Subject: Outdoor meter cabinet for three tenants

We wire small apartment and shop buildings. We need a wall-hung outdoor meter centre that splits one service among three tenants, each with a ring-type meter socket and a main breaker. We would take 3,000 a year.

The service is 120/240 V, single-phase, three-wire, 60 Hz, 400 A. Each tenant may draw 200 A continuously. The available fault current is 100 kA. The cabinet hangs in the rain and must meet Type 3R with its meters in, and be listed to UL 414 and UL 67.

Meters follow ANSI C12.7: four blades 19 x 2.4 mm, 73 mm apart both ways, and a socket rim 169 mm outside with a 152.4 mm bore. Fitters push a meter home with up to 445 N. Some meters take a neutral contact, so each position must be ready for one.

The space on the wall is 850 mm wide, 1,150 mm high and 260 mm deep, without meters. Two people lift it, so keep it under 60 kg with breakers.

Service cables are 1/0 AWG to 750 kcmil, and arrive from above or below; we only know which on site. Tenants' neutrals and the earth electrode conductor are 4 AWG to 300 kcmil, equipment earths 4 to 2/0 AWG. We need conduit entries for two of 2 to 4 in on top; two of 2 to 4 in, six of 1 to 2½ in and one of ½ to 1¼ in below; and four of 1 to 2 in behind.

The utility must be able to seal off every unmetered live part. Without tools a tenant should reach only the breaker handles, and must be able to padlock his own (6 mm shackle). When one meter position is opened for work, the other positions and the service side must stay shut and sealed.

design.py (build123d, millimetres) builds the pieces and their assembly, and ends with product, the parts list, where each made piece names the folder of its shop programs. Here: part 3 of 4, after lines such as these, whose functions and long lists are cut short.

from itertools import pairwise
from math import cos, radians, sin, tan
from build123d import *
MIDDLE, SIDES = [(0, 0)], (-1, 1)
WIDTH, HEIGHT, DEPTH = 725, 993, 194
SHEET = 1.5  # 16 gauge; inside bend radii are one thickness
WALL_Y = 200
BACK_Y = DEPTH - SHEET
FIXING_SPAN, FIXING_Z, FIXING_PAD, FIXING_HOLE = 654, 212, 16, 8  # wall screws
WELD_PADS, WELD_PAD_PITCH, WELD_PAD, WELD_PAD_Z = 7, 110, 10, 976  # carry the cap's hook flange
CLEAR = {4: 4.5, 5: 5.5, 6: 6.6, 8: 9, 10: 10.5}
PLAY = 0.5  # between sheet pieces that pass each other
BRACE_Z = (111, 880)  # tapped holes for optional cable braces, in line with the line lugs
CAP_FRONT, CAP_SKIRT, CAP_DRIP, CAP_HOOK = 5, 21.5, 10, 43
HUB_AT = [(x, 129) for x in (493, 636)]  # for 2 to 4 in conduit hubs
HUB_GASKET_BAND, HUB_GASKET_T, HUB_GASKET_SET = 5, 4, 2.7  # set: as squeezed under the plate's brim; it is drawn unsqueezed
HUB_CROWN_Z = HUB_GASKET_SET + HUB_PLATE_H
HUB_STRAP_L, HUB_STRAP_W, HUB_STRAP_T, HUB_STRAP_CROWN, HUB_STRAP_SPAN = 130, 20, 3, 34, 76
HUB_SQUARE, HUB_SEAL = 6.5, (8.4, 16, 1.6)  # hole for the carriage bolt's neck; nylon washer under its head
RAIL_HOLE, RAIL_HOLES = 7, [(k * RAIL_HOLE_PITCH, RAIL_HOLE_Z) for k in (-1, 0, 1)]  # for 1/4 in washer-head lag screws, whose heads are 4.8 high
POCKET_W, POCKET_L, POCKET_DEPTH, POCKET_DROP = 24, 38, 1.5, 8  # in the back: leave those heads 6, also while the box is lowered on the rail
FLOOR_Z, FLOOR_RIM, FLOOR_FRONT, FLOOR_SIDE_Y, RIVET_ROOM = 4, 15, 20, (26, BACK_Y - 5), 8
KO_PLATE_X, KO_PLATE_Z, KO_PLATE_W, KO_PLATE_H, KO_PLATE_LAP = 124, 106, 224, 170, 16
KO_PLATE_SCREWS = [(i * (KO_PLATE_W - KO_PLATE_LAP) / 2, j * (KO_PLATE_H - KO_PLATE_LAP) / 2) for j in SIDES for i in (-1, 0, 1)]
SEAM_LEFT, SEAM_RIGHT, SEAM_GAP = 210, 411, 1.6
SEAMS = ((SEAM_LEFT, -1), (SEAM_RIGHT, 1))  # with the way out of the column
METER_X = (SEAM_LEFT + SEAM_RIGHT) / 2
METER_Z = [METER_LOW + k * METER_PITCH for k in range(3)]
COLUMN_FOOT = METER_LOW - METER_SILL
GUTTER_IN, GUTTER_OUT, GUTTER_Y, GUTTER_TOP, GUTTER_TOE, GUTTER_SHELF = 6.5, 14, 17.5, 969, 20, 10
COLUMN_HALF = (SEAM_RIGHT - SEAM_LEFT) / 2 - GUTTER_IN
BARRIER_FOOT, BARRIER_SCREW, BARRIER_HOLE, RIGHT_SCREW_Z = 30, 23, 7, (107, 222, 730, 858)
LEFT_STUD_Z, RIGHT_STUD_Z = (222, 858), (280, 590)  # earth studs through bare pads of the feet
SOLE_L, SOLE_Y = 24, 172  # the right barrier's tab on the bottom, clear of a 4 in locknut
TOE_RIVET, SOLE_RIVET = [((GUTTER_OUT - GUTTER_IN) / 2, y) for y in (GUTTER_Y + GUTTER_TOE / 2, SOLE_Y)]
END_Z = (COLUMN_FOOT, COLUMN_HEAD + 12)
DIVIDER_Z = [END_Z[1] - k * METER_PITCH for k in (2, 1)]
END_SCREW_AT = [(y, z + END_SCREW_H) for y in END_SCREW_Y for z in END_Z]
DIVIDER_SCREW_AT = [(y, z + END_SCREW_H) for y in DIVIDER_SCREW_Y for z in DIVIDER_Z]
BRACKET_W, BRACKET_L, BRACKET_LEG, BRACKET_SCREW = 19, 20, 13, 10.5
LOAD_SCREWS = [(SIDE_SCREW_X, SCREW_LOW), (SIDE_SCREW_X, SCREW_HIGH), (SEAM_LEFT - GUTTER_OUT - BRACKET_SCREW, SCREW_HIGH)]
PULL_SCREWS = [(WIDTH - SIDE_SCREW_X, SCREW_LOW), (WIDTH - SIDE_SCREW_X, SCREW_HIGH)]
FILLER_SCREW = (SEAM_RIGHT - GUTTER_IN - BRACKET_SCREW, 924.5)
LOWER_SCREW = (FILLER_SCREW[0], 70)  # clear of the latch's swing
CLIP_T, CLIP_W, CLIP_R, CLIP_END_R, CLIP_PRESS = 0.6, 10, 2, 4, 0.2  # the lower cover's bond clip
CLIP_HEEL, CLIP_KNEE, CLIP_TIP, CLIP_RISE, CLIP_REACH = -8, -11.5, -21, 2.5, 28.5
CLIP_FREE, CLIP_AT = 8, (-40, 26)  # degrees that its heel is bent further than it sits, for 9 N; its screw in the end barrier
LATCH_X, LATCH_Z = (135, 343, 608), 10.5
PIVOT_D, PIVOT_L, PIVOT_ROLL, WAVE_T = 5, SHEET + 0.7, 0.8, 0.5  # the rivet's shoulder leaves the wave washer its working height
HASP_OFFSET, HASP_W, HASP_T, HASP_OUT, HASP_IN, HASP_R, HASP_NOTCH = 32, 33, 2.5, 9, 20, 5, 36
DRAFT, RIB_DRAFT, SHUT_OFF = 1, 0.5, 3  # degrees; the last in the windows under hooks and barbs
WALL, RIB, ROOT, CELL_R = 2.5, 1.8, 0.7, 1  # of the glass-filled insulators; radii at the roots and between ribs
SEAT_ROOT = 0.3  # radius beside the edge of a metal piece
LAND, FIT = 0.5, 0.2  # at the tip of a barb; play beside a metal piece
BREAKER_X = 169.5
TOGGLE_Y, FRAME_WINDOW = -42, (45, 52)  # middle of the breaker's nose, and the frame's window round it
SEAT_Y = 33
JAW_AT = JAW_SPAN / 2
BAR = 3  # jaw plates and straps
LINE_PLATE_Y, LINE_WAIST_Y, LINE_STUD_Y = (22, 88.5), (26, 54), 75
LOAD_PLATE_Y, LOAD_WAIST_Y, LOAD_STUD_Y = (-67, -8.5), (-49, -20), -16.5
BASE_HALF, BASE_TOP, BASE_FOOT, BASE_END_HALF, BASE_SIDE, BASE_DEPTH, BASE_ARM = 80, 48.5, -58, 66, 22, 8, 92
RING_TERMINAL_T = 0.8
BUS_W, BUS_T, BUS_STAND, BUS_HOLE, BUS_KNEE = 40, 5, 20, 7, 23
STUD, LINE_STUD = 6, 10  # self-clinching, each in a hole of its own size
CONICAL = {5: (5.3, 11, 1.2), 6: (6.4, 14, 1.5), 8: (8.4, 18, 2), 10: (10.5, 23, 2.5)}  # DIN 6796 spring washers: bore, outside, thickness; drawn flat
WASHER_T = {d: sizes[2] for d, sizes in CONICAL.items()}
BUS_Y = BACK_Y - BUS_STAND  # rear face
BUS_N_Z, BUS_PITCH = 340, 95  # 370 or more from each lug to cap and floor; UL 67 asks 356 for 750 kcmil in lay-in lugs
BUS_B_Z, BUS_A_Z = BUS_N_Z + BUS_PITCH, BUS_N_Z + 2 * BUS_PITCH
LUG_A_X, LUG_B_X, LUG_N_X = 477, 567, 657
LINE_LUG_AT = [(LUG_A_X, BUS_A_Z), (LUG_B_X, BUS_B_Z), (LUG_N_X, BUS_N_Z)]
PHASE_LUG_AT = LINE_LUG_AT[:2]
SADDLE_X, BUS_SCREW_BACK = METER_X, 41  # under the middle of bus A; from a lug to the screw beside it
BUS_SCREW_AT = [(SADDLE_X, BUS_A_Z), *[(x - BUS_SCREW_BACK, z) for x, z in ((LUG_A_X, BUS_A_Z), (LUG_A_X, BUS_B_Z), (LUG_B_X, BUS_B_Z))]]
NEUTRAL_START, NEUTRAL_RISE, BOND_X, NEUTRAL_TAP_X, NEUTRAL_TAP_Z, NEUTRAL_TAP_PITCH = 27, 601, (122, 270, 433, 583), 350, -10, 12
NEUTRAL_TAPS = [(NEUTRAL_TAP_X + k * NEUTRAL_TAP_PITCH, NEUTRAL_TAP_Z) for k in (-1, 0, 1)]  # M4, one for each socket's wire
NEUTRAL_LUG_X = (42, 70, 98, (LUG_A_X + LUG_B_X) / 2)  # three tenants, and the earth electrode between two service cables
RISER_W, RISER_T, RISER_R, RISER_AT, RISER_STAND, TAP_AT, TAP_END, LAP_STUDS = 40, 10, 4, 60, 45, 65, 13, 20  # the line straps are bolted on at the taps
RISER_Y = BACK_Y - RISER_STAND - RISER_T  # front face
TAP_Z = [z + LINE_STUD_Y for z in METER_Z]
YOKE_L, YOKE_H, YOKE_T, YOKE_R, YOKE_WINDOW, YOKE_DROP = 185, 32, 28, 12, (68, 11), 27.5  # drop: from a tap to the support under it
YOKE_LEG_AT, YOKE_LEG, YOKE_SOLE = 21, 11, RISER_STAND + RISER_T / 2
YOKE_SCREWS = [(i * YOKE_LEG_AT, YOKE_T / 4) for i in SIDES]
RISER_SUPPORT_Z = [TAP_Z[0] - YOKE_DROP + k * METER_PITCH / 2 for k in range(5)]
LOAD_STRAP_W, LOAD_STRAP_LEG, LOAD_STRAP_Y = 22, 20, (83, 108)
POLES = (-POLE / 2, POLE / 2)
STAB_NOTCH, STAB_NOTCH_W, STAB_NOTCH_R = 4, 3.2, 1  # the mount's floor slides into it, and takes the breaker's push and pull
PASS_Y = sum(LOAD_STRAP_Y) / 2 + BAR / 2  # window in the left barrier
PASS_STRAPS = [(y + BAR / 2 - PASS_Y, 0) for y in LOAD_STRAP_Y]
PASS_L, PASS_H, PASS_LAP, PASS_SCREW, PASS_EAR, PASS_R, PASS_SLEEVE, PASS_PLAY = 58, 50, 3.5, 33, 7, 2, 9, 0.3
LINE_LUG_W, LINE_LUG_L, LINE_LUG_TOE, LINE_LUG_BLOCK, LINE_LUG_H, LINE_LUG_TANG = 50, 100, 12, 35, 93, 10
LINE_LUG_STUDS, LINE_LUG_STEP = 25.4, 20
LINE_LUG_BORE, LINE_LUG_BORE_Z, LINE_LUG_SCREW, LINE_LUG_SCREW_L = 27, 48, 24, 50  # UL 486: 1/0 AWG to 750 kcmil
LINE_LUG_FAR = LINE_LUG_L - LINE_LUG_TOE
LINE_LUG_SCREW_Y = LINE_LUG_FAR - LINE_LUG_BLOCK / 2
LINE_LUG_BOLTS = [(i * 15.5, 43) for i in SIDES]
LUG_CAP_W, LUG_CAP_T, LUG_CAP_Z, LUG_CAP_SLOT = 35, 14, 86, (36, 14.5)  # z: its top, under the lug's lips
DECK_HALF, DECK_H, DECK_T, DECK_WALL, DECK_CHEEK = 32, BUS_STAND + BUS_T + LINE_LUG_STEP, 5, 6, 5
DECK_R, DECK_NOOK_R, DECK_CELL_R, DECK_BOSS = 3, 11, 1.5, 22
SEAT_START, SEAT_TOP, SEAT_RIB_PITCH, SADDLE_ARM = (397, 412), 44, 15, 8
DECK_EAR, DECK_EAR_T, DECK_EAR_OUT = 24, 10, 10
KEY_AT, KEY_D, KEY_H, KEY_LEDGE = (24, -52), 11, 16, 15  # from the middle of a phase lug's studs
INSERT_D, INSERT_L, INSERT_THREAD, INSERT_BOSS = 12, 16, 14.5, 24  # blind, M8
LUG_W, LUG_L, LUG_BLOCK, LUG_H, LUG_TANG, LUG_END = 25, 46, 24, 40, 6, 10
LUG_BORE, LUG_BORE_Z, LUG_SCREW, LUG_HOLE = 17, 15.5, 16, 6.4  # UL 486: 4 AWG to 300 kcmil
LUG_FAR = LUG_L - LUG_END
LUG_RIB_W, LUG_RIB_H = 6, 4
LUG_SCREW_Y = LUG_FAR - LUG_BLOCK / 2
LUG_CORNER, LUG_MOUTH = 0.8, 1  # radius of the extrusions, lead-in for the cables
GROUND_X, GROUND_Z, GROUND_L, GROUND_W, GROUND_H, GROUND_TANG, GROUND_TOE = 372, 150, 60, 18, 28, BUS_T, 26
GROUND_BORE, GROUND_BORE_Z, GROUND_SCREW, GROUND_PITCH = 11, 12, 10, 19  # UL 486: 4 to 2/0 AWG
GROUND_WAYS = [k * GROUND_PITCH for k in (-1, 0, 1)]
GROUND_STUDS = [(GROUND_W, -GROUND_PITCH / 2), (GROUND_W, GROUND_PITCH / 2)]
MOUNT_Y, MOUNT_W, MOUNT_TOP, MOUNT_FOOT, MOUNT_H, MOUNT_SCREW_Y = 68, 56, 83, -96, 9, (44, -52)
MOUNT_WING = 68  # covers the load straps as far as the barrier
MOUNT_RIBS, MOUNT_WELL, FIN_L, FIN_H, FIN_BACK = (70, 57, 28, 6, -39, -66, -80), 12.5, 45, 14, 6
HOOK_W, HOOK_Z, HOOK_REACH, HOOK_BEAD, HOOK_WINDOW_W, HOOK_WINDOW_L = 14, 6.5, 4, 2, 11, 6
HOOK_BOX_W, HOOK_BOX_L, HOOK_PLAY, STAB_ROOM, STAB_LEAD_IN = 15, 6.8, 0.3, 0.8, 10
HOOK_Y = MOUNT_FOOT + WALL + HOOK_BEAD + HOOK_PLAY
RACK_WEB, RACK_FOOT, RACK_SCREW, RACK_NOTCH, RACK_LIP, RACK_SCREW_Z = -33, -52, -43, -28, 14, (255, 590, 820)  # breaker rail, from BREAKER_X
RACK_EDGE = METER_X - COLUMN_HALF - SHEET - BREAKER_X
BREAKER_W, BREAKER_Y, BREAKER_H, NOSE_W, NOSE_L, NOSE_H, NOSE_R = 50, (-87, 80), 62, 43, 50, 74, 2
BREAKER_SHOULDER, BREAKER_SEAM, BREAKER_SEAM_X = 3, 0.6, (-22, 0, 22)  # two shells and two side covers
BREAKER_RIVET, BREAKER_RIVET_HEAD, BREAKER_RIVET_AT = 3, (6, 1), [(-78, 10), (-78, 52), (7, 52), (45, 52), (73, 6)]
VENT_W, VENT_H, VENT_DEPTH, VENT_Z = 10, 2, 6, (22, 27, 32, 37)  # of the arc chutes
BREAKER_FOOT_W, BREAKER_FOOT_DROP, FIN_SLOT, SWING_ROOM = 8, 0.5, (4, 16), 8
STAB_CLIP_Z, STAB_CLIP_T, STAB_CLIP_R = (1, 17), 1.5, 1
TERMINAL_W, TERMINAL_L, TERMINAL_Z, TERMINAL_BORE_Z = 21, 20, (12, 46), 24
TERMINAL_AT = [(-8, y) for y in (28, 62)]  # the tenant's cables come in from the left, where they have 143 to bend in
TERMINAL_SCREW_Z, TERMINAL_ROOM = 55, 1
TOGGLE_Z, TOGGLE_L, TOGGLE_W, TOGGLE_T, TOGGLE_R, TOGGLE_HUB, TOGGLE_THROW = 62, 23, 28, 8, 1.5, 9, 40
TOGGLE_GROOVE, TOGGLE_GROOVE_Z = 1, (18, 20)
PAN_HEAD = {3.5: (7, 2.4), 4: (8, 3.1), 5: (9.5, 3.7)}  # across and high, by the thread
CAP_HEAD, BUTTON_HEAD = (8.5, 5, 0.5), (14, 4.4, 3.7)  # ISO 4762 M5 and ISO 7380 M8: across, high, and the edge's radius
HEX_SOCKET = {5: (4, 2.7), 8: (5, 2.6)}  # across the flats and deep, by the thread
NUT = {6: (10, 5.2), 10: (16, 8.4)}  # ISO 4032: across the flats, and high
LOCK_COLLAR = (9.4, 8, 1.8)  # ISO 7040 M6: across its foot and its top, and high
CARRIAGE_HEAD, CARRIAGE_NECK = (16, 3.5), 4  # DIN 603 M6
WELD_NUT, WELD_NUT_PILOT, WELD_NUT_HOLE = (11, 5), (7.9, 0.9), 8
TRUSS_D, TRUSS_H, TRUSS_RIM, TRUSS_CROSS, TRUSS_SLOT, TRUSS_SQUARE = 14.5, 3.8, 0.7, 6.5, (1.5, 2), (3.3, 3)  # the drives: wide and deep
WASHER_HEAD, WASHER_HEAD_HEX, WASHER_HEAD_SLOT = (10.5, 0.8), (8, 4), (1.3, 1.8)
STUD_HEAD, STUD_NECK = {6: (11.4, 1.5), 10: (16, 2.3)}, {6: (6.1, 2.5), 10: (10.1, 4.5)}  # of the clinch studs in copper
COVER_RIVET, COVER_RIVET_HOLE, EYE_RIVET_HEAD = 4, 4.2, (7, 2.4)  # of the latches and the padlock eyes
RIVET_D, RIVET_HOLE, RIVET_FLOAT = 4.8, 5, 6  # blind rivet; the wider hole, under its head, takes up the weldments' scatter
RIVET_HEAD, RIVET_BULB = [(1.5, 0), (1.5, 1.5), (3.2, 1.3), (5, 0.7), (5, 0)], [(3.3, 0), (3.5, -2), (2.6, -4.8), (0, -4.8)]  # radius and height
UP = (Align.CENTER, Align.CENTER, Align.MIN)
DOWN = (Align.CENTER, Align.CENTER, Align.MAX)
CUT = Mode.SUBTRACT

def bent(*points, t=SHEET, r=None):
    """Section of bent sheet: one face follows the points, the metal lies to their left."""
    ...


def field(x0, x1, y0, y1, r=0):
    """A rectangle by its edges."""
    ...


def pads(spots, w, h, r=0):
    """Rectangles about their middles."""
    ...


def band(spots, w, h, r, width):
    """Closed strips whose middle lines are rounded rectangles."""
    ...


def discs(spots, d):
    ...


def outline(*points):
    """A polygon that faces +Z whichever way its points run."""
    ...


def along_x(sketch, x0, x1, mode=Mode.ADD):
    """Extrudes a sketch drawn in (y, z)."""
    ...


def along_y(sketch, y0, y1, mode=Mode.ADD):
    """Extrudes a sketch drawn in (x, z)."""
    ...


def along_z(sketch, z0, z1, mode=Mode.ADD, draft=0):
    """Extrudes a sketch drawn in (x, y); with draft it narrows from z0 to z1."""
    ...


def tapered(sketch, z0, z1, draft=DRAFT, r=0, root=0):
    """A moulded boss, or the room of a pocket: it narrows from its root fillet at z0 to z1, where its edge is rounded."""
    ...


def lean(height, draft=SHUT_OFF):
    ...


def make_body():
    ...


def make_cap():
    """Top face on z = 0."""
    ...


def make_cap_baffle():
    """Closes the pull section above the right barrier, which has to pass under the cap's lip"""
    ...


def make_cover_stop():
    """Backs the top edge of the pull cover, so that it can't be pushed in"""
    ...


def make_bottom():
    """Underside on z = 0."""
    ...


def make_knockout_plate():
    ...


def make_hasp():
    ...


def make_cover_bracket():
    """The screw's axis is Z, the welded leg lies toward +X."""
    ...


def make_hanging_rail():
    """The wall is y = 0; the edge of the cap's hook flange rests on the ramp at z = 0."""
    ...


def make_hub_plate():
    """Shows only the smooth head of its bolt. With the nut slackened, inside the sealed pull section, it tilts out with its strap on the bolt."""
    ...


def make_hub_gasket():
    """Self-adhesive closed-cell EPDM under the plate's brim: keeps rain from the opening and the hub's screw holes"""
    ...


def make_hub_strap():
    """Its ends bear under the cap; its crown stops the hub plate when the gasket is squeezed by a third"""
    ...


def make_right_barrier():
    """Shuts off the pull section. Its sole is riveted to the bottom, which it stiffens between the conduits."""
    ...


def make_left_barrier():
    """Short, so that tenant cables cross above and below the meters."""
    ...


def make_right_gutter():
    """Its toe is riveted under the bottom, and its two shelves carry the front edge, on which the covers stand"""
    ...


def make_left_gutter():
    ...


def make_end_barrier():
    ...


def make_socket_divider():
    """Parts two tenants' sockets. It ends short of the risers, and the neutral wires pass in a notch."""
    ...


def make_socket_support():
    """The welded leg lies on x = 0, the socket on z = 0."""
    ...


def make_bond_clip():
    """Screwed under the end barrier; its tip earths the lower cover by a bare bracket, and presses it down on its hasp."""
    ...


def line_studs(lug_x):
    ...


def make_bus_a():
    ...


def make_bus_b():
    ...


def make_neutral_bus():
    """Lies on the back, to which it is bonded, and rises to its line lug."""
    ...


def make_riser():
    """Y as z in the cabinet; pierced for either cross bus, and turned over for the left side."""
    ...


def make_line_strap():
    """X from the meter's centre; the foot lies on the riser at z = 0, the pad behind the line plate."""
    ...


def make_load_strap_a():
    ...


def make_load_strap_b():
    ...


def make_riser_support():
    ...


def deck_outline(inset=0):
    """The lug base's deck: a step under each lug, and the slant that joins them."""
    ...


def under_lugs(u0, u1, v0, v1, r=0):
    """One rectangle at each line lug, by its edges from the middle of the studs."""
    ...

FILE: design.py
def seat_outline(inset=0):
    """The lug base's low part, under cross buses A and B."""
    end = INSERT_BOSS / 2 - BUS_SCREW_BACK
    with BuildSketch() as shape:
        for (x, z), start in zip(PHASE_LUG_AT, SEAT_START):
            add(field(start, x + end, z - DECK_HALF, z + SEAT_TOP))
        add(field(SEAT_START[1], LUG_A_X + end, BUS_B_Z, BUS_A_Z))
        if inset:
            offset(amount=-inset, kind=Kind.INTERSECTION)
    return shape.sketch


def lug_base_hollows():
    """All that is open to the sole. Two ribs run across the deck at each lug's inserts; under the seats, ribs run from bus to bus."""
    inner, far, roof = DECK_HALF - DECK_WALL, LINE_LUG_FAR - DECK_WALL, DECK_H - DECK_T
    second = 2 * LINE_LUG_BOLTS[0][1] - DECK_HALF - DECK_WALL
    with BuildSketch() as cells:
        add(deck_outline(DECK_WALL))
        add([under_lugs(-BUS_PITCH, BUS_PITCH, v, v + DECK_WALL) for v in (DECK_HALF, second, far)], mode=CUT)
        add([under_lugs(u, u + DECK_WALL, DECK_HALF, LINE_LUG_FAR) for u in (-DECK_HALF, DECK_HALF)], mode=CUT)
        add(pads(LUG_BOLT_AT, DECK_BOSS, INSERT_D), mode=CUT)
        fillet(cells.vertices(), DECK_CELL_R)
    with BuildSketch() as slots:
        add([seat_outline(DECK_WALL), pads([(SADDLE_X, BUS_A_Z)], INSERT_BOSS - 2 * DECK_WALL, 2 * inner)])
        add(pads([(x + DECK_WALL / 2, BUS_A_Z) for x in range(SEAT_START[0], LUG_B_X, SEAT_RIB_PITCH)], DECK_WALL, 3 * BUS_PITCH), mode=CUT)
        add([deck_outline(), discs(BUS_SCREW_AT, INSERT_BOSS)], mode=CUT)
        fillet(slots.vertices(), DECK_CELL_R)
    with BuildPart() as hollows:
        for cell, depth in ((cells.sketch, roof), (discs(LUG_BOLT_AT, INSERT_D), roof - INSERT_L), (slots.sketch, BUS_STAND - DECK_WALL)):
            add(tapered(cell, 0, depth, RIB_DRAFT, CELL_R))
    return hollows.part


def make_lug_base():
    """X and Y as x and z in the cabinet. All three lugs are bolted on it between cheeks, and both cross buses lie in its grooves, so that the force that parts them in a short circuit stays within it."""
    with BuildSketch() as deck:
        add(deck_outline())
        nooks = [Vector(x + DECK_HALF, z + DECK_HALF) for x, z in PHASE_LUG_AT]
        fillet(deck.vertices().filter_by(lambda corner: Vector(corner) not in nooks), DECK_R)
        fillet(deck.vertices().filter_by(lambda corner: Vector(corner) in nooks), DECK_NOOK_R)
    with BuildSketch() as seats:
        add(seat_outline())
        add([pads([(SADDLE_X, BUS_A_Z)], INSERT_BOSS, 2 * DECK_HALF), field(SADDLE_X, SEAT_START[0], BUS_A_Z - SADDLE_ARM / 2, BUS_A_Z + SADDLE_ARM / 2)])
        fillet(seats.vertices(), DECK_R)
    with BuildSketch(Plane.YZ) as grooves:
        with Locations(*[(z, BUS_STAND) for x, z in PHASE_LUG_AT]):
            Trapezoid(BUS_W + 2 * PLAY, BUS_T, 90 + DRAFT, align=(Align.CENTER, Align.MIN))
        fillet(grooves.vertices().group_by(Axis.Y)[0], PLAY)
    with BuildSketch() as ears:
        with Locations(*DECK_EARS):
            Circle(DECK_EAR / 2)
            Rectangle(DECK_EAR, DECK_EAR, align=(Align.MAX, Align.CENTER))
    with BuildPart() as base:
        add(tapered(seats.sketch, 0, BUS_STAND + BUS_T))
        extrude(grooves.sketch, amount=LUG_B_X, mode=CUT)
        add([tapered(deck.sketch, 0, DECK_H), tapered(ears.sketch, 0, DECK_EAR_T, r=CELL_R)])
        for i in SIDES:
            add(tapered(under_lugs(i * (LINE_LUG_W / 2 + PLAY), i * (DECK_HALF - CELL_R), DECK_HALF + DECK_R, LINE_LUG_FAR - DECK_R, DECK_CELL_R), DECK_H, DECK_H + DECK_CHEEK, r=CELL_R))
        add(tapered(discs([(x + KEY_AT[0], z + KEY_AT[1]) for x, z in PHASE_LUG_AT], KEY_D), DECK_H, DECK_H + KEY_H, r=CELL_R))  # keys: a phase lug that is turned round lands on one, and leaves its nuts no thread
        add(lug_base_hollows(), mode=CUT)
        with Locations(*INSERT_AT):
            Cylinder(INSERT_D / 2, INSERT_L, align=DOWN, mode=CUT)
        along_z(discs(DECK_STUD_AT, BUS_HOLE), 0, DECK_EAR_T, CUT)
    return base.part


def make_barrier_insulator():
    """One of two like halves that close round the load straps; the barrier's face is z = 0.

    The seam is stepped: the left strap runs in this half and the right one in the other, so that 44 of seam lie between them.
    """
    slot = BAR + 2 * PASS_PLAY, LOAD_STRAP_W + 2 * PASS_PLAY
    sleeves = pads(PASS_STRAPS, slot[0] + 2 * WALL, slot[1] + 2 * WALL, WALL)
    with BuildSketch() as above_seam:
        add([field(-PASS_L, 0, -slot[1] / 2, PASS_L), field(0, PASS_L, slot[1] / 2, PASS_L)])
        add(pads(PASS_STRAPS, *slot), mode=CUT)
    with BuildPart() as kept:
        add([tapered(above_seam.sketch, 0, way * 2 * PASS_SLEEVE, RIB_DRAFT) for way in SIDES])
    with BuildPart() as half:
        add(tapered(pads(MIDDLE, PASS_L + 2 * PASS_LAP, 2 * (PASS_SCREW + PASS_EAR), 2 * PASS_R), 0, WALL, RIB_DRAFT))
        add(tapered(band(MIDDLE, PASS_L - 2 * PASS_PLAY - RIB, PASS_H - 2 * PASS_PLAY - RIB, PASS_R, RIB), 0, -SHEET, root=SEAT_ROOT))  # spigot
        add([tapered(sleeves, start, end, RIB_DRAFT, root=ROOT) for start, end in ((WALL, WALL + PASS_SLEEVE), (0, -SHEET - PASS_SLEEVE))])
        add(kept.part, mode=Mode.INTERSECT)
        along_z(discs([(0, PASS_SCREW)], CLEAR[5]), 0, WALL, CUT)
    return half.part


def lug_section(toe, face, heel, height, tang):
    """An extruded L: the tang runs from toe to face, the block from face to heel."""
    with BuildSketch() as section:
        add(outline((toe, 0), (heel, 0), (heel, height), (face, height), (face, tang), (toe, tang)))
        fillet(section.vertices(), LUG_CORNER)
    return section.sketch


def cable_mouth(plane, bore):
    """Lead-in of a cable's bore; the plane lies on the mouth and faces inward."""
    with Locations(plane):
        Cone(bore / 2 + LUG_MOUTH, bore / 2, LUG_MOUTH, align=UP, mode=CUT)


def make_line_lug():
    """Lay-in, sawn to width: the tang's holes lie on y = 0, and its step on the lug base. A cable from above or below is laid in from the front."""
    edge, face, shelf, (slot_w, slot_h) = BUS_W / 2, LINE_LUG_FAR - LINE_LUG_BLOCK, LINE_LUG_STEP + LINE_LUG_TANG, LUG_CAP_SLOT
    with BuildSketch() as section:
        add([field(-LINE_LUG_TOE, edge, 0, LINE_LUG_TANG), field(edge, edge + LINE_LUG_TANG, 0, shelf), field(edge, face, LINE_LUG_STEP, shelf), field(face, LINE_LUG_FAR, LINE_LUG_STEP, LINE_LUG_H)])
        fillet(section.vertices(), LUG_CORNER)
    with BuildSketch() as way:
        add([discs([(0, LINE_LUG_BORE_Z)], LINE_LUG_BORE), field(-LINE_LUG_BORE / 2, LINE_LUG_BORE / 2, LINE_LUG_BORE_Z, LINE_LUG_H)])
        add(field(-slot_w / 2, slot_w / 2, LUG_CAP_Z - slot_h, LUG_CAP_Z))
    with BuildPart() as lug:
        along_x(section.sketch, -LINE_LUG_W / 2, LINE_LUG_W / 2)
        along_y(way.sketch, face, LINE_LUG_FAR, CUT)
        along_z(discs(line_studs(0), CLEAR[10]), 0, LINE_LUG_TANG, CUT)
        along_z(discs(LINE_LUG_BOLTS, CLEAR[8]), LINE_LUG_STEP, shelf, CUT)
    return lug.part


def make_line_lug_cap():
    """Slides in under the lug's lips, against which its wire screw presses it; its top is z = 0."""
    with BuildPart() as cap:
        Box(LUG_CAP_W, LINE_LUG_BLOCK, LUG_CAP_T, align=DOWN)
        Hole(LINE_LUG_SCREW / 2)
    return cap.part


def make_neutral_lug():
    """It hangs on one stud; a rib against the bus's edge keeps it from turning when its screw is tightened."""
    face, rib = LUG_FAR - LUG_BLOCK, BUS_W / 2 + FIT
    with BuildPart() as lug:
        along_x(lug_section(-LUG_END, face, LUG_FAR, LUG_H, LUG_TANG), -LUG_W / 2, LUG_W / 2)
        along_x(field(rib, rib + LUG_RIB_W, -LUG_RIB_H, LUG_RIB_H, LUG_CORNER), -LUG_W / 2, LUG_W / 2)
        along_y(discs([(0, LUG_BORE_Z)], LUG_BORE), face, LUG_FAR, CUT)
        cable_mouth(Plane((0, LUG_FAR, LUG_BORE_Z), z_dir=(0, -1, 0)), LUG_BORE)
        along_z(discs([(0, LUG_SCREW_Y)], LUG_SCREW), LUG_BORE_Z, LUG_H, CUT)
        along_z(discs(MIDDLE, LUG_HOLE), 0, LUG_TANG, CUT)
    return lug.part


def make_ground_bar():
    half = GROUND_W / 2
    with BuildPart() as bar:
        along_y(lug_section(GROUND_TOE, half, -half, GROUND_H, GROUND_TANG), -GROUND_L / 2, GROUND_L / 2)
        along_x(discs([(y, GROUND_BORE_Z) for y in GROUND_WAYS], GROUND_BORE), -half, half, CUT)
        for y in GROUND_WAYS:
            cable_mouth(Plane((-half, y, GROUND_BORE_Z), z_dir=(1, 0, 0)), GROUND_BORE)
        along_z(discs([(0, y) for y in GROUND_WAYS], GROUND_SCREW), GROUND_BORE_Z, GROUND_H, CUT)
        along_z(discs(GROUND_STUDS, CLEAR[6]), 0, GROUND_TANG, CUT)
    return bar.part


def hook_windows():
    """Under the hoods that take the breaker's feet."""
    inner = MOUNT_FOOT + WALL - lean(MOUNT_H + HOOK_Z)
    return tapered(pads([(x, inner + HOOK_WINDOW_L / 2) for x in POLES], HOOK_WINDOW_W, HOOK_WINDOW_L), -MOUNT_H, HOOK_Z, SHUT_OFF)


def mount_outline(inset=0, r=0):
    half, wing = MOUNT_W / 2 - inset, MOUNT_WING / 2 - inset
    with BuildSketch() as shape:
        add([field(-half, half, MOUNT_FOOT + inset, MOUNT_TOP - inset), field(0, RACK_EDGE - PLAY - inset, LOAD_STUD_Y - wing, LOAD_STUD_Y + wing)])
        if r:
            fillet(shape.vertices(), r)
    return shape.sketch


def mount_cells():
    """Between the ribs, and the wells of the two screws."""
    screws = [(0, y) for y in MOUNT_SCREW_Y]
    with BuildSketch() as cells:
        add(mount_outline(WALL))
        add([pads([(0, y) for y in MOUNT_RIBS], 2 * RACK_EDGE, RIB), field(-RIB / 2, RIB / 2, MOUNT_FOOT, MOUNT_TOP), discs(screws, MOUNT_WELL + 2 * RIB)], mode=CUT)
        fillet(cells.vertices(), CELL_R)
        add(discs(screws, MOUNT_WELL))
    return tapered(cells.sketch, 0, WALL - MOUNT_H, r=ROOT)


def make_breaker_mount():
    floor = WALL - MOUNT_H
    screws, fin = [(0, y) for y in MOUNT_SCREW_Y], pads([(0, LOAD_STUD_Y)], WALL, FIN_L)
    with BuildPart() as mount:
        add(tapered(mount_outline(r=WALL + 1), 0, -MOUNT_H, r=ROOT))
        add(mount_cells(), mode=CUT)
        add([tapered(fin, floor, FIN_H, root=ROOT), tapered(fin, -MOUNT_H, -MOUNT_H - FIN_BACK, root=ROOT)])  # creepage between the stabs, on both faces
        add(tapered(pads([(x, LOAD_STUD_Y - STAB_NOTCH) for x in POLES], BAR + 2 * STAB_ROOM, LOAD_STRAP_W + 2 * STAB_ROOM), -MOUNT_H, floor, STAB_LEAD_IN), mode=CUT)
        for x in POLES:  # hoods at the foot; end stops 0.5 from the breaker's head keep its feet under them
            add(tapered(field(x - HOOK_W / 2, x + HOOK_W / 2, MOUNT_FOOT, MOUNT_FOOT + WALL + HOOK_REACH), 0, HOOK_Z + WALL, r=ROOT))
            add(tapered(field(x - HOOK_BOX_W / 2, x + HOOK_BOX_W / 2, MOUNT_FOOT + CELL_R, MOUNT_FOOT + HOOK_BOX_L), floor, 0))
            add(tapered(field(x - HOOK_W / 2, x + HOOK_W / 2, MOUNT_TOP - WALL, MOUNT_TOP), 0, HOOK_Z, r=ROOT))
        add(hook_windows(), mode=CUT)
        along_z(discs(screws, CLEAR[5]), -MOUNT_H, floor, CUT)
    return mount.part

# ---------------------------------------------------------------- Bought pieces
def make_breaker_case():
    """Two-pole plug-in breaker: feet for the mount's hoods, clips on the stabs, cable lugs that open to the left, arc vents that open downward."""
    foot, head = BREAKER_Y
    half, bead = BREAKER_W / 2, HOOK_Z - HOOK_BEAD
    with BuildSketch() as side:
        add(field(foot, head, 0, BREAKER_H))
        chamfer(side.vertices().group_by(Axis.Y)[-1], BREAKER_SHOULDER)
    with BuildSketch() as seam:
        add(side.sketch)
        offset(amount=-BREAKER_SEAM, mode=CUT)
    with BuildPart() as case:
        along_x(side.sketch, -half, half)
        fillet(case.edges().filter_by(Plane.YZ), CELL_R)
        for x in BREAKER_SEAM_X:
            along_x(seam.sketch, x - BREAKER_SEAM / 2, x + BREAKER_SEAM / 2, CUT)
        with Locations(*[sideways(i * half, y, z, i) for i in SIDES for y, z in BREAKER_RIVET_AT]):
            CounterBoreHole(BREAKER_RIVET / 2, BREAKER_RIVET_HEAD[0] / 2, BREAKER_RIVET_HEAD[1], half)
        along_z(pads([(0, TOGGLE_Y)], NOSE_W, NOSE_L, NOSE_R), BREAKER_H - BREAKER_SEAM, NOSE_H)
        fillet(case.edges().group_by(Axis.Z)[-1], CELL_R)
        along_x(discs([(TOGGLE_Y, TOGGLE_Z)], 2 * TOGGLE_HUB + FIT), -TOGGLE_W / 2 - FIT, TOGGLE_W / 2 + FIT, CUT)
        with Locations(*[Location((0, TOGGLE_Y, TOGGLE_Z), (k * TOGGLE_THROW / 2, 0, 0)) for k in (-1, 0, 1)]):  # the handle's swing
            Box(TOGGLE_W + 2 * FIT, TOGGLE_T, TOGGLE_L, align=UP, mode=CUT)
        along_y(pads([(x, z) for x in POLES for z in VENT_Z], VENT_W, VENT_H), foot, foot + VENT_DEPTH, CUT)
        along_z(pads([(x, LOAD_STUD_Y) for x in POLES], BAR + 2 * STAB_CLIP_T, LOAD_STRAP_W + SWING_ROOM), 0, STAB_CLIP_Z[1], CUT)
        along_z(pads([(0, LOAD_STUD_Y)], FIN_SLOT[0], FIN_L + SWING_ROOM), 0, FIN_SLOT[1], CUT)
        along_z(pads(TERMINAL_AT, TERMINAL_L, TERMINAL_W), *TERMINAL_Z, CUT)
        for x, y in TERMINAL_AT:
            along_x(discs([(y, TERMINAL_BORE_Z)], LUG_BORE + 2 * TERMINAL_ROOM), -half, x, CUT)
        along_z(discs(TERMINAL_AT, LUG_SCREW + TERMINAL_ROOM), TERMINAL_Z[1], BREAKER_H, CUT)
        for x in POLES:
            ends = x - BREAKER_FOOT_W / 2, x + BREAKER_FOOT_W / 2
            along_x(discs([(HOOK_Y, bead)], 2 * HOOK_BEAD), *ends)
            along_x(pads([(foot, bead - BREAKER_FOOT_DROP)], 2 * (foot - HOOK_Y), HOOK_BEAD), *ends)
    return case.part


def make_breaker_clip():
    """As spread by the stab."""
    half, (mouth, back) = BAR / 2 + STAB_CLIP_T, STAB_CLIP_Z
    with BuildPart() as clip:
        along_y(bent((half, mouth), (half, back), (-half, back), (-half, mouth), t=STAB_CLIP_T, r=STAB_CLIP_R), -LOAD_STRAP_W / 2, LOAD_STRAP_W / 2)
        chamfer(clip.edges().filter_by(Axis.Y).group_by(Axis.Z)[0].sort_by_distance((0, 0, 0))[:2], STAB_CLIP_R)  # lead-in for the stab
    return clip.part


def make_breaker_lug():
    """Box lug with its socket screw."""
    with BuildPart() as lug:
        along_z(pads(MIDDLE, TERMINAL_L, TERMINAL_W), *TERMINAL_Z)
        along_x(discs([(0, TERMINAL_BORE_Z)], LUG_BORE), -TERMINAL_L / 2, TERMINAL_L / 2, CUT)
        with Locations((0, 0, TERMINAL_SCREW_Z)):
            add(make_wire_screw(LUG_SCREW, 20))
    return lug.part


def make_breaker_handle():
    ends = -TOGGLE_W / 2, TOGGLE_W / 2
    with BuildPart() as handle:
        along_x(discs(MIDDLE, 2 * TOGGLE_HUB), *ends)
        along_x(field(-TOGGLE_T / 2, TOGGLE_T / 2, 0, TOGGLE_L, TOGGLE_R), *ends)
        along_x(discs([(j * TOGGLE_T / 2, z) for j in SIDES for z in TOGGLE_GROOVE_Z], TOGGLE_GROOVE), *ends, CUT)  # grip
    return handle.part


def shank(d, length):
    with BuildPart() as rod:
        Cylinder(d / 2, length, align=DOWN)
        chamfer(rod.edges().sort_by(Axis.Z)[0], min(0.12 * d, 0.6))
    return rod.part


def cross_recess(top, size):
    with Locations((0, 0, top)):
        Box(size, size / 5, size / 2.5, align=DOWN, mode=CUT)
        Box(size / 5, size, size / 2.5, align=DOWN, mode=CUT)


def make_truss_screw(length, slotted):
    """M6, with a slot and a square drive, or a cross recess."""
    crown, rim = (0, TRUSS_H), (TRUSS_D / 2, TRUSS_RIM)
    with BuildPart() as screw:
        with BuildSketch(Plane.XZ):
            with BuildLine():
                Polyline(crown, (0, 0), (TRUSS_D / 2, 0), rim)
                TangentArc(crown, rim, tangent=(1, 0))
            make_face()
        revolve(axis=Axis.Z)
        add(shank(6, length))
        if slotted:
            with Locations((0, 0, TRUSS_H)):
                Box(TRUSS_D, *TRUSS_SLOT, align=DOWN, mode=CUT)
                Box(TRUSS_SQUARE[0], *TRUSS_SQUARE, align=DOWN, mode=CUT)
        else:
            cross_recess(TRUSS_H, TRUSS_CROSS)
    return screw.part


def make_pan_screw(d, length):
    """ISO 7045; 3.5 is a thread-forming screw for plastics."""
    head, height = PAN_HEAD[d]
    with BuildPart() as screw:
        Cylinder(head / 2, height, align=UP)
        fillet(screw.edges().sort_by(Axis.Z)[-1], height / 2)
        add(shank(d, length))
        cross_recess(height, d)
    return screw.part


def hexagon(flats, z0, z1, mode=Mode.ADD):
    with BuildSketch() as shape:
        RegularPolygon(flats / 2, 6, major_radius=False)
    along_z(shape.sketch, z0, z1, mode)


def make_socket_head_screw(d, length, head):
    (across, height, edge), (flats, depth) = head, HEX_SOCKET[d]
    with BuildPart() as screw:
        Cylinder(across / 2, height, align=UP)
        fillet(screw.edges().sort_by(Axis.Z)[-1], edge)
        add(shank(d, length))
        hexagon(flats, height - depth, height, CUT)
    return screw.part


def make_insert():
    """Blind and knurled, for moulding in; its face is z = 0."""
    with BuildPart() as insert:
        Cylinder(INSERT_D / 2, INSERT_L, align=DOWN)
        Hole(8 / 2, INSERT_THREAD)
    return insert.part


def make_washer_head_screw():
    """Slotted hexagon washer head, M5 x 16."""
    (across, thick), (flats, height) = WASHER_HEAD, WASHER_HEAD_HEX
    with BuildPart() as screw:
        Cylinder(across / 2, thick, align=UP)
        hexagon(flats, thick, height)
        with Locations((0, 0, height)):
            Box(across, *WASHER_HEAD_SLOT, align=DOWN, mode=CUT)
        add(shank(5, 16))
    return screw.part


def make_nut(d):
    flats, height = NUT[d]
    with BuildPart() as nut:
        hexagon(flats, 0, height)
        revolve(Plane.XZ * outline((flats / 2, height), (flats, height - 0.3 * flats), (flats, height)), Axis.Z, mode=CUT)
        Hole(d / 2)
    return nut.part


def make_lock_nut():
    """ISO 7040 M6."""
    foot, top, height = LOCK_COLLAR
    with BuildPart() as nut:
        add(make_nut(6))
        with Locations((0, 0, NUT[6][1])):
            Cone(foot / 2, top / 2, height, align=UP)
        Hole(6 / 2)
    return nut.part


def make_carriage_bolt():
    """DIN 603 M6 x 20."""
    crown, rim = (0, CARRIAGE_HEAD[1]), (CARRIAGE_HEAD[0] / 2, 0)
    with BuildPart() as bolt:
        with BuildSketch(Plane.XZ):
            with BuildLine():
                Polyline(crown, (0, 0), rim)
                TangentArc(crown, rim, tangent=(1, 0))
            make_face()
        revolve(axis=Axis.Z)
        Box(6, 6, CARRIAGE_NECK, align=DOWN)
        add(shank(6, 20))
    return bolt.part


def make_weld_nut():
    """DIN 929 M6, with its projections melted down; the sheet's face is z = 0."""
    flats, height = WELD_NUT
    with BuildPart() as nut:
        hexagon(flats, 0, height)
        Cylinder(WELD_NUT_PILOT[0] / 2, WELD_NUT_PILOT[1], align=DOWN)
        Hole(6 / 2)
    return nut.part


def make_washer(bore, outside, thickness):
    with BuildPart() as washer:
        Cylinder(outside / 2, thickness, align=UP)
        Hole(bore / 2)
    return washer.part


def make_stud(d, length, headed=True):
    """Self-clinching; z = 0 is the far face of the metal. In copper it has a wide head and a ribbed neck; in steel it lies flush."""
    with BuildPart() as stud:
        add(shank(d, length), rotation=(180, 0, 0))
        if headed:
            Cylinder(STUD_HEAD[d][0] / 2, STUD_HEAD[d][1], align=DOWN)
            Cylinder(STUD_NECK[d][0] / 2, STUD_NECK[d][1], align=UP)
    return stud.part


def make_wire_screw(d, length):
    """A lug's screw: its ball point runs down to the bottom of the bore, and so clamps the thinnest cable too."""
    with BuildPart() as screw:
        with BuildSketch(Plane.XZ):
            with BuildLine():
                Polyline((0, -length), (0, 0), (d / 2, 0), (d / 2, d / 2 - length))
                TangentArc((0, -length), (d / 2, d / 2 - length), tangent=(1, 0))
            make_face()
        revolve(axis=Axis.Z)
        with BuildSketch():
            RegularPolygon(d / 4, 6, major_radius=False)
        extrude(amount=-0.39 * length, mode=CUT)
    return screw.part


def make_eye_rivet():
    """Solid rivet 4, as set."""
    grip, r, rim, crown = 2 * SHEET, COVER_RIVET / 2, EYE_RIVET_HEAD[0] / 2, EYE_RIVET_HEAD[1]
    with BuildPart() as rivet:
        with BuildSketch(Plane.XZ):
            with BuildLine():
                TangentArc((0, crown), (rim, 0), tangent=(1, 0))
                Polyline((rim, 0), (r, 0), (r, -grip), (rim, -grip))
                TangentArc((0, -grip - crown), (rim, -grip), tangent=(1, 0))
                Line((0, -grip - crown), (0, crown))
            make_face()
        revolve(axis=Axis.Z)
    return rivet.part


def make_shoulder_rivet():
    """Tubular, with its tail rolled behind the cover."""
    bore, tail, back = RIVET_HEAD[0][0], COVER_RIVET / 2, -PIVOT_L - SHEET
    with BuildPart() as rivet:
        with BuildSketch(Plane.XZ):
            add(outline(*RIVET_HEAD, (PIVOT_D / 2, 0), (PIVOT_D / 2, -PIVOT_L), (tail, -PIVOT_L), (tail, back), (bore, back)))
            with Locations((bore + PIVOT_ROLL, back)):
                add(split(discs(MIDDLE, 2 * PIVOT_ROLL), Plane.XZ, mode=Mode.PRIVATE))
        revolve(axis=Axis.Z)
    return rivet.part


def make_blind_rivet(grip):
    """Stainless, 4.8 x 8, as set."""
    with BuildPart() as rivet:
        section = outline((0, 0), *RIVET_HEAD, (RIVET_D / 2, 0), (RIVET_D / 2, -grip), *[(r, z - grip) for r, z in RIVET_BULB])
        revolve(Plane.XZ * section, Axis.Z)
    return rivet.part


# ---------------------------------------------------------------- Places
def facing(x, y, z, turn=0):
    """Stands a piece up with its Z toward the viewer, turned anticlockwise as seen."""
    return Location((x, y, z), (90, 0, turn))


def sideways(x, y, z, way):
    """Points a piece's Z along +x or -x."""
    return Location((x, y, z), (0, way * 90, 0))


KO_SCREW_AT = [(KO_PLATE_X + x, KO_PLATE_Z + z) for x, z in KO_PLATE_SCREWS]
YOKE_SCREW_AT = [(METER_X + u, z + v) for z in RISER_SUPPORT_Z for u, v in YOKE_SCREWS]
LUG_BOLT_AT = [(x + u, z + v) for x, z in LINE_LUG_AT for u, v in LINE_LUG_BOLTS]
INSERT_AT = [(x, z, top) for spots, top in ((BUS_SCREW_AT, BUS_STAND), (LUG_BOLT_AT, DECK_H)) for x, z in spots]
# The lug base's ears: where each leaves its wall, and which way
DECK_EARS = [Location(spot, way) * Pos(DECK_EAR_OUT, 0) for spot, way in (
    *[((SADDLE_X, BUS_A_Z + j * DECK_HALF), j * 90) for j in SIDES],
    *[((x, z - DECK_HALF), -90) for x, z in BUS_SCREW_AT if z == BUS_B_Z],
    *[(((x0 + x1) / 2 + DECK_HALF, (z0 + z1) / 2 + LINE_LUG_FAR), 45) for (x0, z0), (x1, z1) in pairwise(LINE_LUG_AT)],
    ((LUG_A_X + DECK_HALF - DECK_EAR / 2, BUS_A_Z + LINE_LUG_FAR), 90),
    ((LUG_N_X + DECK_HALF, BUS_N_Z + LINE_LUG_FAR - DECK_EAR / 2), 0), ((LUG_B_X + KEY_LEDGE, BUS_N_Z + DECK_HALF + DECK_EAR / 2), 180))]
DECK_STUD_AT = [(ear.position.X, ear.position.Y) for ear in DECK_EARS]
RACK_SCREW_AT = [(BREAKER_X + RACK_SCREW, z) for z in RACK_SCREW_Z]
BARRIER_SCREW_AT = [(SEAM_RIGHT + BARRIER_SCREW, z) for z in RIGHT_SCREW_Z]
BARRIER_STUD_AT = [(seam + out * BARRIER_SCREW, z) for (seam, out), levels in zip(SEAMS, (LEFT_STUD_Z, RIGHT_STUD_Z)) for z in levels]
SOLE_RIVET_AT = [(SEAM_RIGHT + SOLE_RIVET[0], SOLE_Y)]
TOE_RIVET_AT = [(seam + out * TOE_RIVET[0], TOE_RIVET[1]) for seam, out in SEAMS]
BRACE_SCREW_AT = [(x, z) for x, level in LINE_LUG_AT for z in BRACE_Z]
BACK_SCREW_AT = KO_SCREW_AT + BARRIER_SCREW_AT + RACK_SCREW_AT + YOKE_SCREW_AT + BRACE_SCREW_AT
BOND_STUD_AT = [(x, BUS_N_Z) for x in BOND_X] + [(GROUND_X + x, GROUND_Z + z) for x, z in GROUND_STUDS]
FIXING_AT = [((WIDTH + i * FIXING_SPAN) / 2, FIXING_Z) for i in SIDES]
WELD_PAD_AT = [(WIDTH / 2 + (k - WELD_PADS // 2) * WELD_PAD_PITCH, WELD_PAD_Z) for k in range(WELD_PADS)]
POCKET_AT = [(WIDTH / 2 + x, HEIGHT - CAP_HOOK + z - POCKET_DROP) for x, z in RAIL_HOLES]
DIMPLE_AT = [(x, BUS_N_Z) for x in NEUTRAL_LUG_X]

SOCKETS = [facing(METER_X, SEAT_Y, z) for z in METER_Z]
SUPPORTS = [s * Pos(i * COLUMN_HALF, 0, -BASE_DEPTH) * Rot(0, 0, 90 - 90 * i) for i in SIDES for s in SOCKETS]
CLIP_SEATS = [Location((METER_X + CLIP_AT[0], CLIP_AT[1], z), (180, 0, -90)) for z in END_Z]
CLIP_BRACKET = facing(METER_X + CLIP_AT[0], SHEET, COLUMN_FOOT - CLIP_REACH - BRACKET_SCREW, 90)  # behind the lower cover; its short leg is the clip's shelf
RAIN_COVERS = [facing(BREAKER_X, 0, z) for z in METER_Z]
MOUNTS = [facing(BREAKER_X, MOUNT_Y, z) for z in METER_Z]
LATCHES = [facing(x, 0, LATCH_Z) for x in LATCH_X]
LINE_LUGS = [facing(x, BUS_Y - BUS_T, z) for x, z in LINE_LUG_AT]
NEUTRAL_LUGS = [facing(x, BACK_Y - BUS_T, BUS_N_Z, 180) for x in NEUTRAL_LUG_X]
LINE_JAWS = [s * Pos(i * JAW_AT, JAW_AT, BAR) * Rot(0, 0, 180) for s in SOCKETS for i in SIDES]
LOAD_JAWS = [s * Pos(i * JAW_AT, -JAW_AT, BAR) for s in SOCKETS for i in SIDES]
JAWS = LINE_JAWS + LOAD_JAWS
INSULATORS = [sideways(METER_X - COLUMN_HALF, PASS_Y, z + LOAD_STUD_Y, 1) * Rot(0, 0, turn) for z in METER_Z for turn in (90, -90)]
# Bolted laps: the face under the washer, and the metal behind it
LAPS = [
    *[(s * Pos(i * JAW_AT, LINE_STUD_Y, BAR), 2 * BAR) for s in SOCKETS for i in SIDES],
    *[(s * Pos(i * JAW_AT, LOAD_STUD_Y, BAR), 2 * BAR) for s in SOCKETS for i in SIDES],
    *[(facing(METER_X + i * TAP_AT, RISER_Y - BAR, z), BAR + RISER_T) for z in TAP_Z for i in SIDES],
    *[(facing(METER_X + i * RISER_AT, RISER_Y + RISER_T + BUS_T, z + j * LAP_STUDS / 2) * Rot(180, 0, 0), RISER_T + BUS_T) for i, z in zip(SIDES, (BUS_A_Z, BUS_B_Z)) for j in SIDES],
    *[(place * Pos(0, 0, LUG_TANG), LUG_TANG + BUS_T) for place in NEUTRAL_LUGS],
]
JAW_LAPS, BUS_LAPS = LAPS[:len(JAWS)], LAPS[len(JAWS):]
LINE_LAPS = [place * Pos(x, y, LINE_LUG_TANG) for place in LINE_LUGS for x, y in line_studs(0)]


if __name__ == "__main__":
    def copies(piece, places):
        return [place * piece for place in places]

    def on_back(spots, thickness):
        return [facing(x, BACK_Y - thickness, z) for x, z in spots]

    def from_below(spots, z):
        return [Location((x, y, z), (180, 0, 0)) for x, y in spots]

    def through_barriers(spots):
        return [sideways(METER_X + i * (COLUMN_HALF + SHEET), y, z, i) for i in SIDES for y, z in spots]

    m5_screw, short_screw, socket_screw = make_pan_screw(5, 8), make_pan_screw(5, 6), make_washer_head_screw()
    m6_nut, weld_nut, m6_washer = make_nut(6), make_weld_nut(), make_washer(*CONICAL[6])
    brackets = [*zip(LOAD_SCREWS, (180, 180, 0)), *zip(PULL_SCREWS, (0, 0)), (LOWER_SCREW, 0), (FILLER_SCREW, 0)]
    earth_bonds = on_back(BOND_STUD_AT, BUS_T) + on_back(BARRIER_STUD_AT, SHEET)
    bus_seats, lug_seats = on_back(BUS_SCREW_AT, BUS_STAND + BUS_T), on_back(LUG_BOLT_AT, DECK_H + LINE_LUG_TANG)

    assembly = Compound(children=[
        Location((0, 0, 0)) * make_body(),  # Body-1
        Location((0, 0, HEIGHT)) * make_cap(),  # Cap-1
        Location((SEAM_RIGHT - GUTTER_IN - PLAY, 0, HEIGHT - SHEET)) * make_cap_baffle(),  # Cap baffle-1
        Location(((SEAM_RIGHT + WIDTH) / 2, SHEET + PLAY, HEIGHT - SHEET)) * make_cover_stop(),  # Cover stop-1
        Location((0, 0, FLOOR_Z)) * make_bottom(),  # Bottom-1
        *copies(make_hasp(), [Pos(x - HASP_OFFSET, 0, FLOOR_Z - HASP_T) for x in LATCH_X]),  # Hasp
        *copies(make_cover_bracket(), [facing(x, SHEET, z, turn) for (x, z), turn in brackets] + [CLIP_BRACKET]),  # Cover bracket
        *copies(weld_nut, [facing(x, 2 * SHEET, z, 90) * Rot(180, 0, 0) for (x, z), turn in brackets]),  # Cover nut
        Location((WIDTH / 2, WALL_Y, HEIGHT - CAP_HOOK)) * make_hanging_rail(),  # Hanging rail-1
        facing(KO_PLATE_X, BACK_Y, KO_PLATE_Z) * make_knockout_plate(),  # Knockout plate-1
        *copies(m5_screw, on_back(KO_SCREW_AT, SHEET)),  # Knockout plate screw
        *copies(short_screw, on_back(BRACE_SCREW_AT, 0)),  # Brace hole screw
        *copies(make_hub_plate(), [Pos(x, y, HEIGHT + HUB_GASKET_SET) for x, y in HUB_AT]),  # Hub plate
        *copies(make_hub_gasket(), [Pos(x, y, HEIGHT + HUB_GASKET_SET - HUB_GASKET_T) for x, y in HUB_AT]),  # Hub gasket
        *copies(make_hub_strap(), [Pos(x, y, HEIGHT - SHEET - HUB_STRAP_T) for x, y in HUB_AT]),  # Hub strap
        *copies(make_lock_nut(), from_below(HUB_AT, HEIGHT + HUB_CROWN_Z - HUB_STRAP_T)),  # Hub nut
        *copies(make_washer(*HUB_SEAL), [Pos(x, y, HEIGHT + HUB_CROWN_Z + SHEET) for x, y in HUB_AT]),  # Hub washer
        *copies(make_carriage_bolt(), [Pos(x, y, HEIGHT + HUB_CROWN_Z + SHEET + HUB_SEAL[2]) for x, y in HUB_AT]),  # Hub bolt

        Location((SEAM_LEFT, 0, 0)) * make_left_barrier(),  # Left barrier-1
        Location((SEAM_RIGHT, 0, 0)) * make_right_barrier(),  # Right barrier-1
        Location((SEAM_LEFT, 0, 0)) * make_left_gutter(),  # Left gutter-1
        Location((SEAM_RIGHT, 0, 0)) * make_right_gutter(),  # Right gutter-1
        *copies(m5_screw, on_back(BARRIER_SCREW_AT, SHEET)),  # Barrier screw
        *copies(make_blind_rivet(2 * SHEET), from_below(SOLE_RIVET_AT, FLOOR_Z) + from_below(TOE_RIVET_AT, FLOOR_Z - SHEET)),  # Bottom rivet
        *copies(make_end_barrier(), [Pos(METER_X, 0, z) for z in END_Z]),  # End barrier
        *copies(m5_screw, through_barriers(END_SCREW_AT)),  # End barrier screw
        CLIP_SEATS[0] * make_bond_clip(),  # Bond clip-1
        *copies(short_screw, [CLIP_SEATS[0] * Pos(0, 0, CLIP_T), CLIP_SEATS[1]]),  # Bond clip screw
        *copies(make_socket_divider(), [Pos(METER_X, 0, z) for z in DIVIDER_Z]),  # Socket divider
        *copies(m5_screw, through_barriers(DIVIDER_SCREW_AT)),  # Divider screw
        *copies(make_socket_support(), SUPPORTS),  # Socket support
        *copies(make_barrier_insulator(), INSULATORS),  # Barrier insulator
        *copies(m5_screw, [p * Pos(0, PASS_SCREW, WALL) for p in INSULATORS]),  # Insulator screw

        facing(0, BACK_Y, 0) * make_lug_base(),  # Lug base-1
        *copies(make_insert(), [facing(x, BACK_Y - top, z) for x, z, top in INSERT_AT]),  # Lug base insert
        *copies(make_stud(STUD, 20, headed=False), on_back(DECK_STUD_AT, -SHEET)),  # Lug base stud
        *copies(m6_washer, on_back(DECK_STUD_AT, DECK_EAR_T)),  # Lug base washer
        *copies(m6_nut, on_back(DECK_STUD_AT, DECK_EAR_T + WASHER_T[6])),  # Lug base nut
        *copies(make_riser_support(), [Pos(METER_X, RISER_Y + RISER_T / 2, z) for z in RISER_SUPPORT_Z]),  # Riser support
        *copies(make_socket_head_screw(5, 70, CAP_HEAD), on_back(YOKE_SCREW_AT, YOKE_SOLE + YOKE_H / 2)),  # Support screw
        facing(0, BUS_Y, BUS_A_Z) * make_bus_a(),  # Cross bus A-1
        facing(0, BUS_Y, BUS_B_Z) * make_bus_b(),  # Cross bus B-1
        facing(0, BUS_Y, BUS_N_Z) * make_neutral_bus(),  # Neutral bus-1
        *copies(make_riser(), [facing(METER_X + i * RISER_AT, RISER_Y + RISER_T / 2, 0) * Rot(0, 90 - 90 * i, 0) for i in SIDES]),  # Riser bus
        *copies(make_washer(*CONICAL[8]), bus_seats + lug_seats),  # Seat washer
        *copies(make_socket_head_screw(8, 20, BUTTON_HEAD), [p * Pos(0, 0, WASHER_T[8]) for p in bus_seats]),  # Bus screw
        *copies(make_socket_head_screw(8, 25, BUTTON_HEAD), [p * Pos(0, 0, WASHER_T[8]) for p in lug_seats]),  # Lug bolt
        *copies(make_stud(STUD, 16, headed=False), on_back(BOND_STUD_AT + BARRIER_STUD_AT, -SHEET)),  # Earth bond stud
        *copies(m6_washer, earth_bonds),  # Earth bond washer
        *copies(m6_nut, [p * Pos(0, 0, WASHER_T[6]) for p in earth_bonds]),  # Earth bond nut
        *copies(make_pan_screw(4, 5), on_back([(x, BUS_N_Z + z) for x, z in NEUTRAL_TAPS], BUS_T + RING_TERMINAL_T)),  # Neutral tap screw
        *copies(make_line_strap(), [facing(METER_X, RISER_Y, z, 90 - 90 * i) for z in TAP_Z for i in SIDES]),  # Line strap
        *copies(make_load_strap_a(), [s * Pos(0, LOAD_STUD_Y) for s in SOCKETS]),  # Load strap A
        *copies(make_load_strap_b(), [s * Pos(0, LOAD_STUD_Y) for s in SOCKETS]),  # Load strap B
        *copies(make_stud(STUD, 25), [p * Pos(0, 0, -grip) for p, grip in BUS_LAPS]),  # Bus stud
        *copies(m6_washer, [p for p, grip in BUS_LAPS]),  # Bus washer
        *copies(m6_nut, [p * Pos(0, 0, WASHER_T[6]) for p, grip in BUS_LAPS]),  # Bus nut
        *copies(make_line_lug(), LINE_LUGS),  # Line lug
        *copies(make_line_lug_cap(), [p * Pos(0, LINE_LUG_SCREW_Y, LUG_CAP_Z) for p in LINE_LUGS]),  # Line lug cap
        *copies(make_wire_screw(LINE_LUG_SCREW, LINE_LUG_SCREW_L), [p * Pos(0, LINE_LUG_SCREW_Y, LINE_LUG_BORE_Z - LINE_LUG_BORE / 2 + LINE_LUG_SCREW_L) for p in LINE_LUGS]),  # Line lug screw
        *copies(make_stud(LINE_STUD, 30), [p * Pos(0, 0, -LINE_LUG_TANG - BUS_T) for p in LINE_LAPS]),  # Line stud
        *copies(make_washer(*CONICAL[10]), LINE_LAPS),  # Line washer
        *copies(make_nut(10), [p * Pos(0, 0, WASHER_T[10]) for p in LINE_LAPS]),  # Line nut
        *copies(make_neutral_lug(), NEUTRAL_LUGS),  # Neutral lug
        *copies(make_wire_screw(LUG_SCREW, 30), [p * Pos(0, LUG_SCREW_Y, LUG_H + 8) for p in NEUTRAL_LUGS]),  # Neutral lug screw
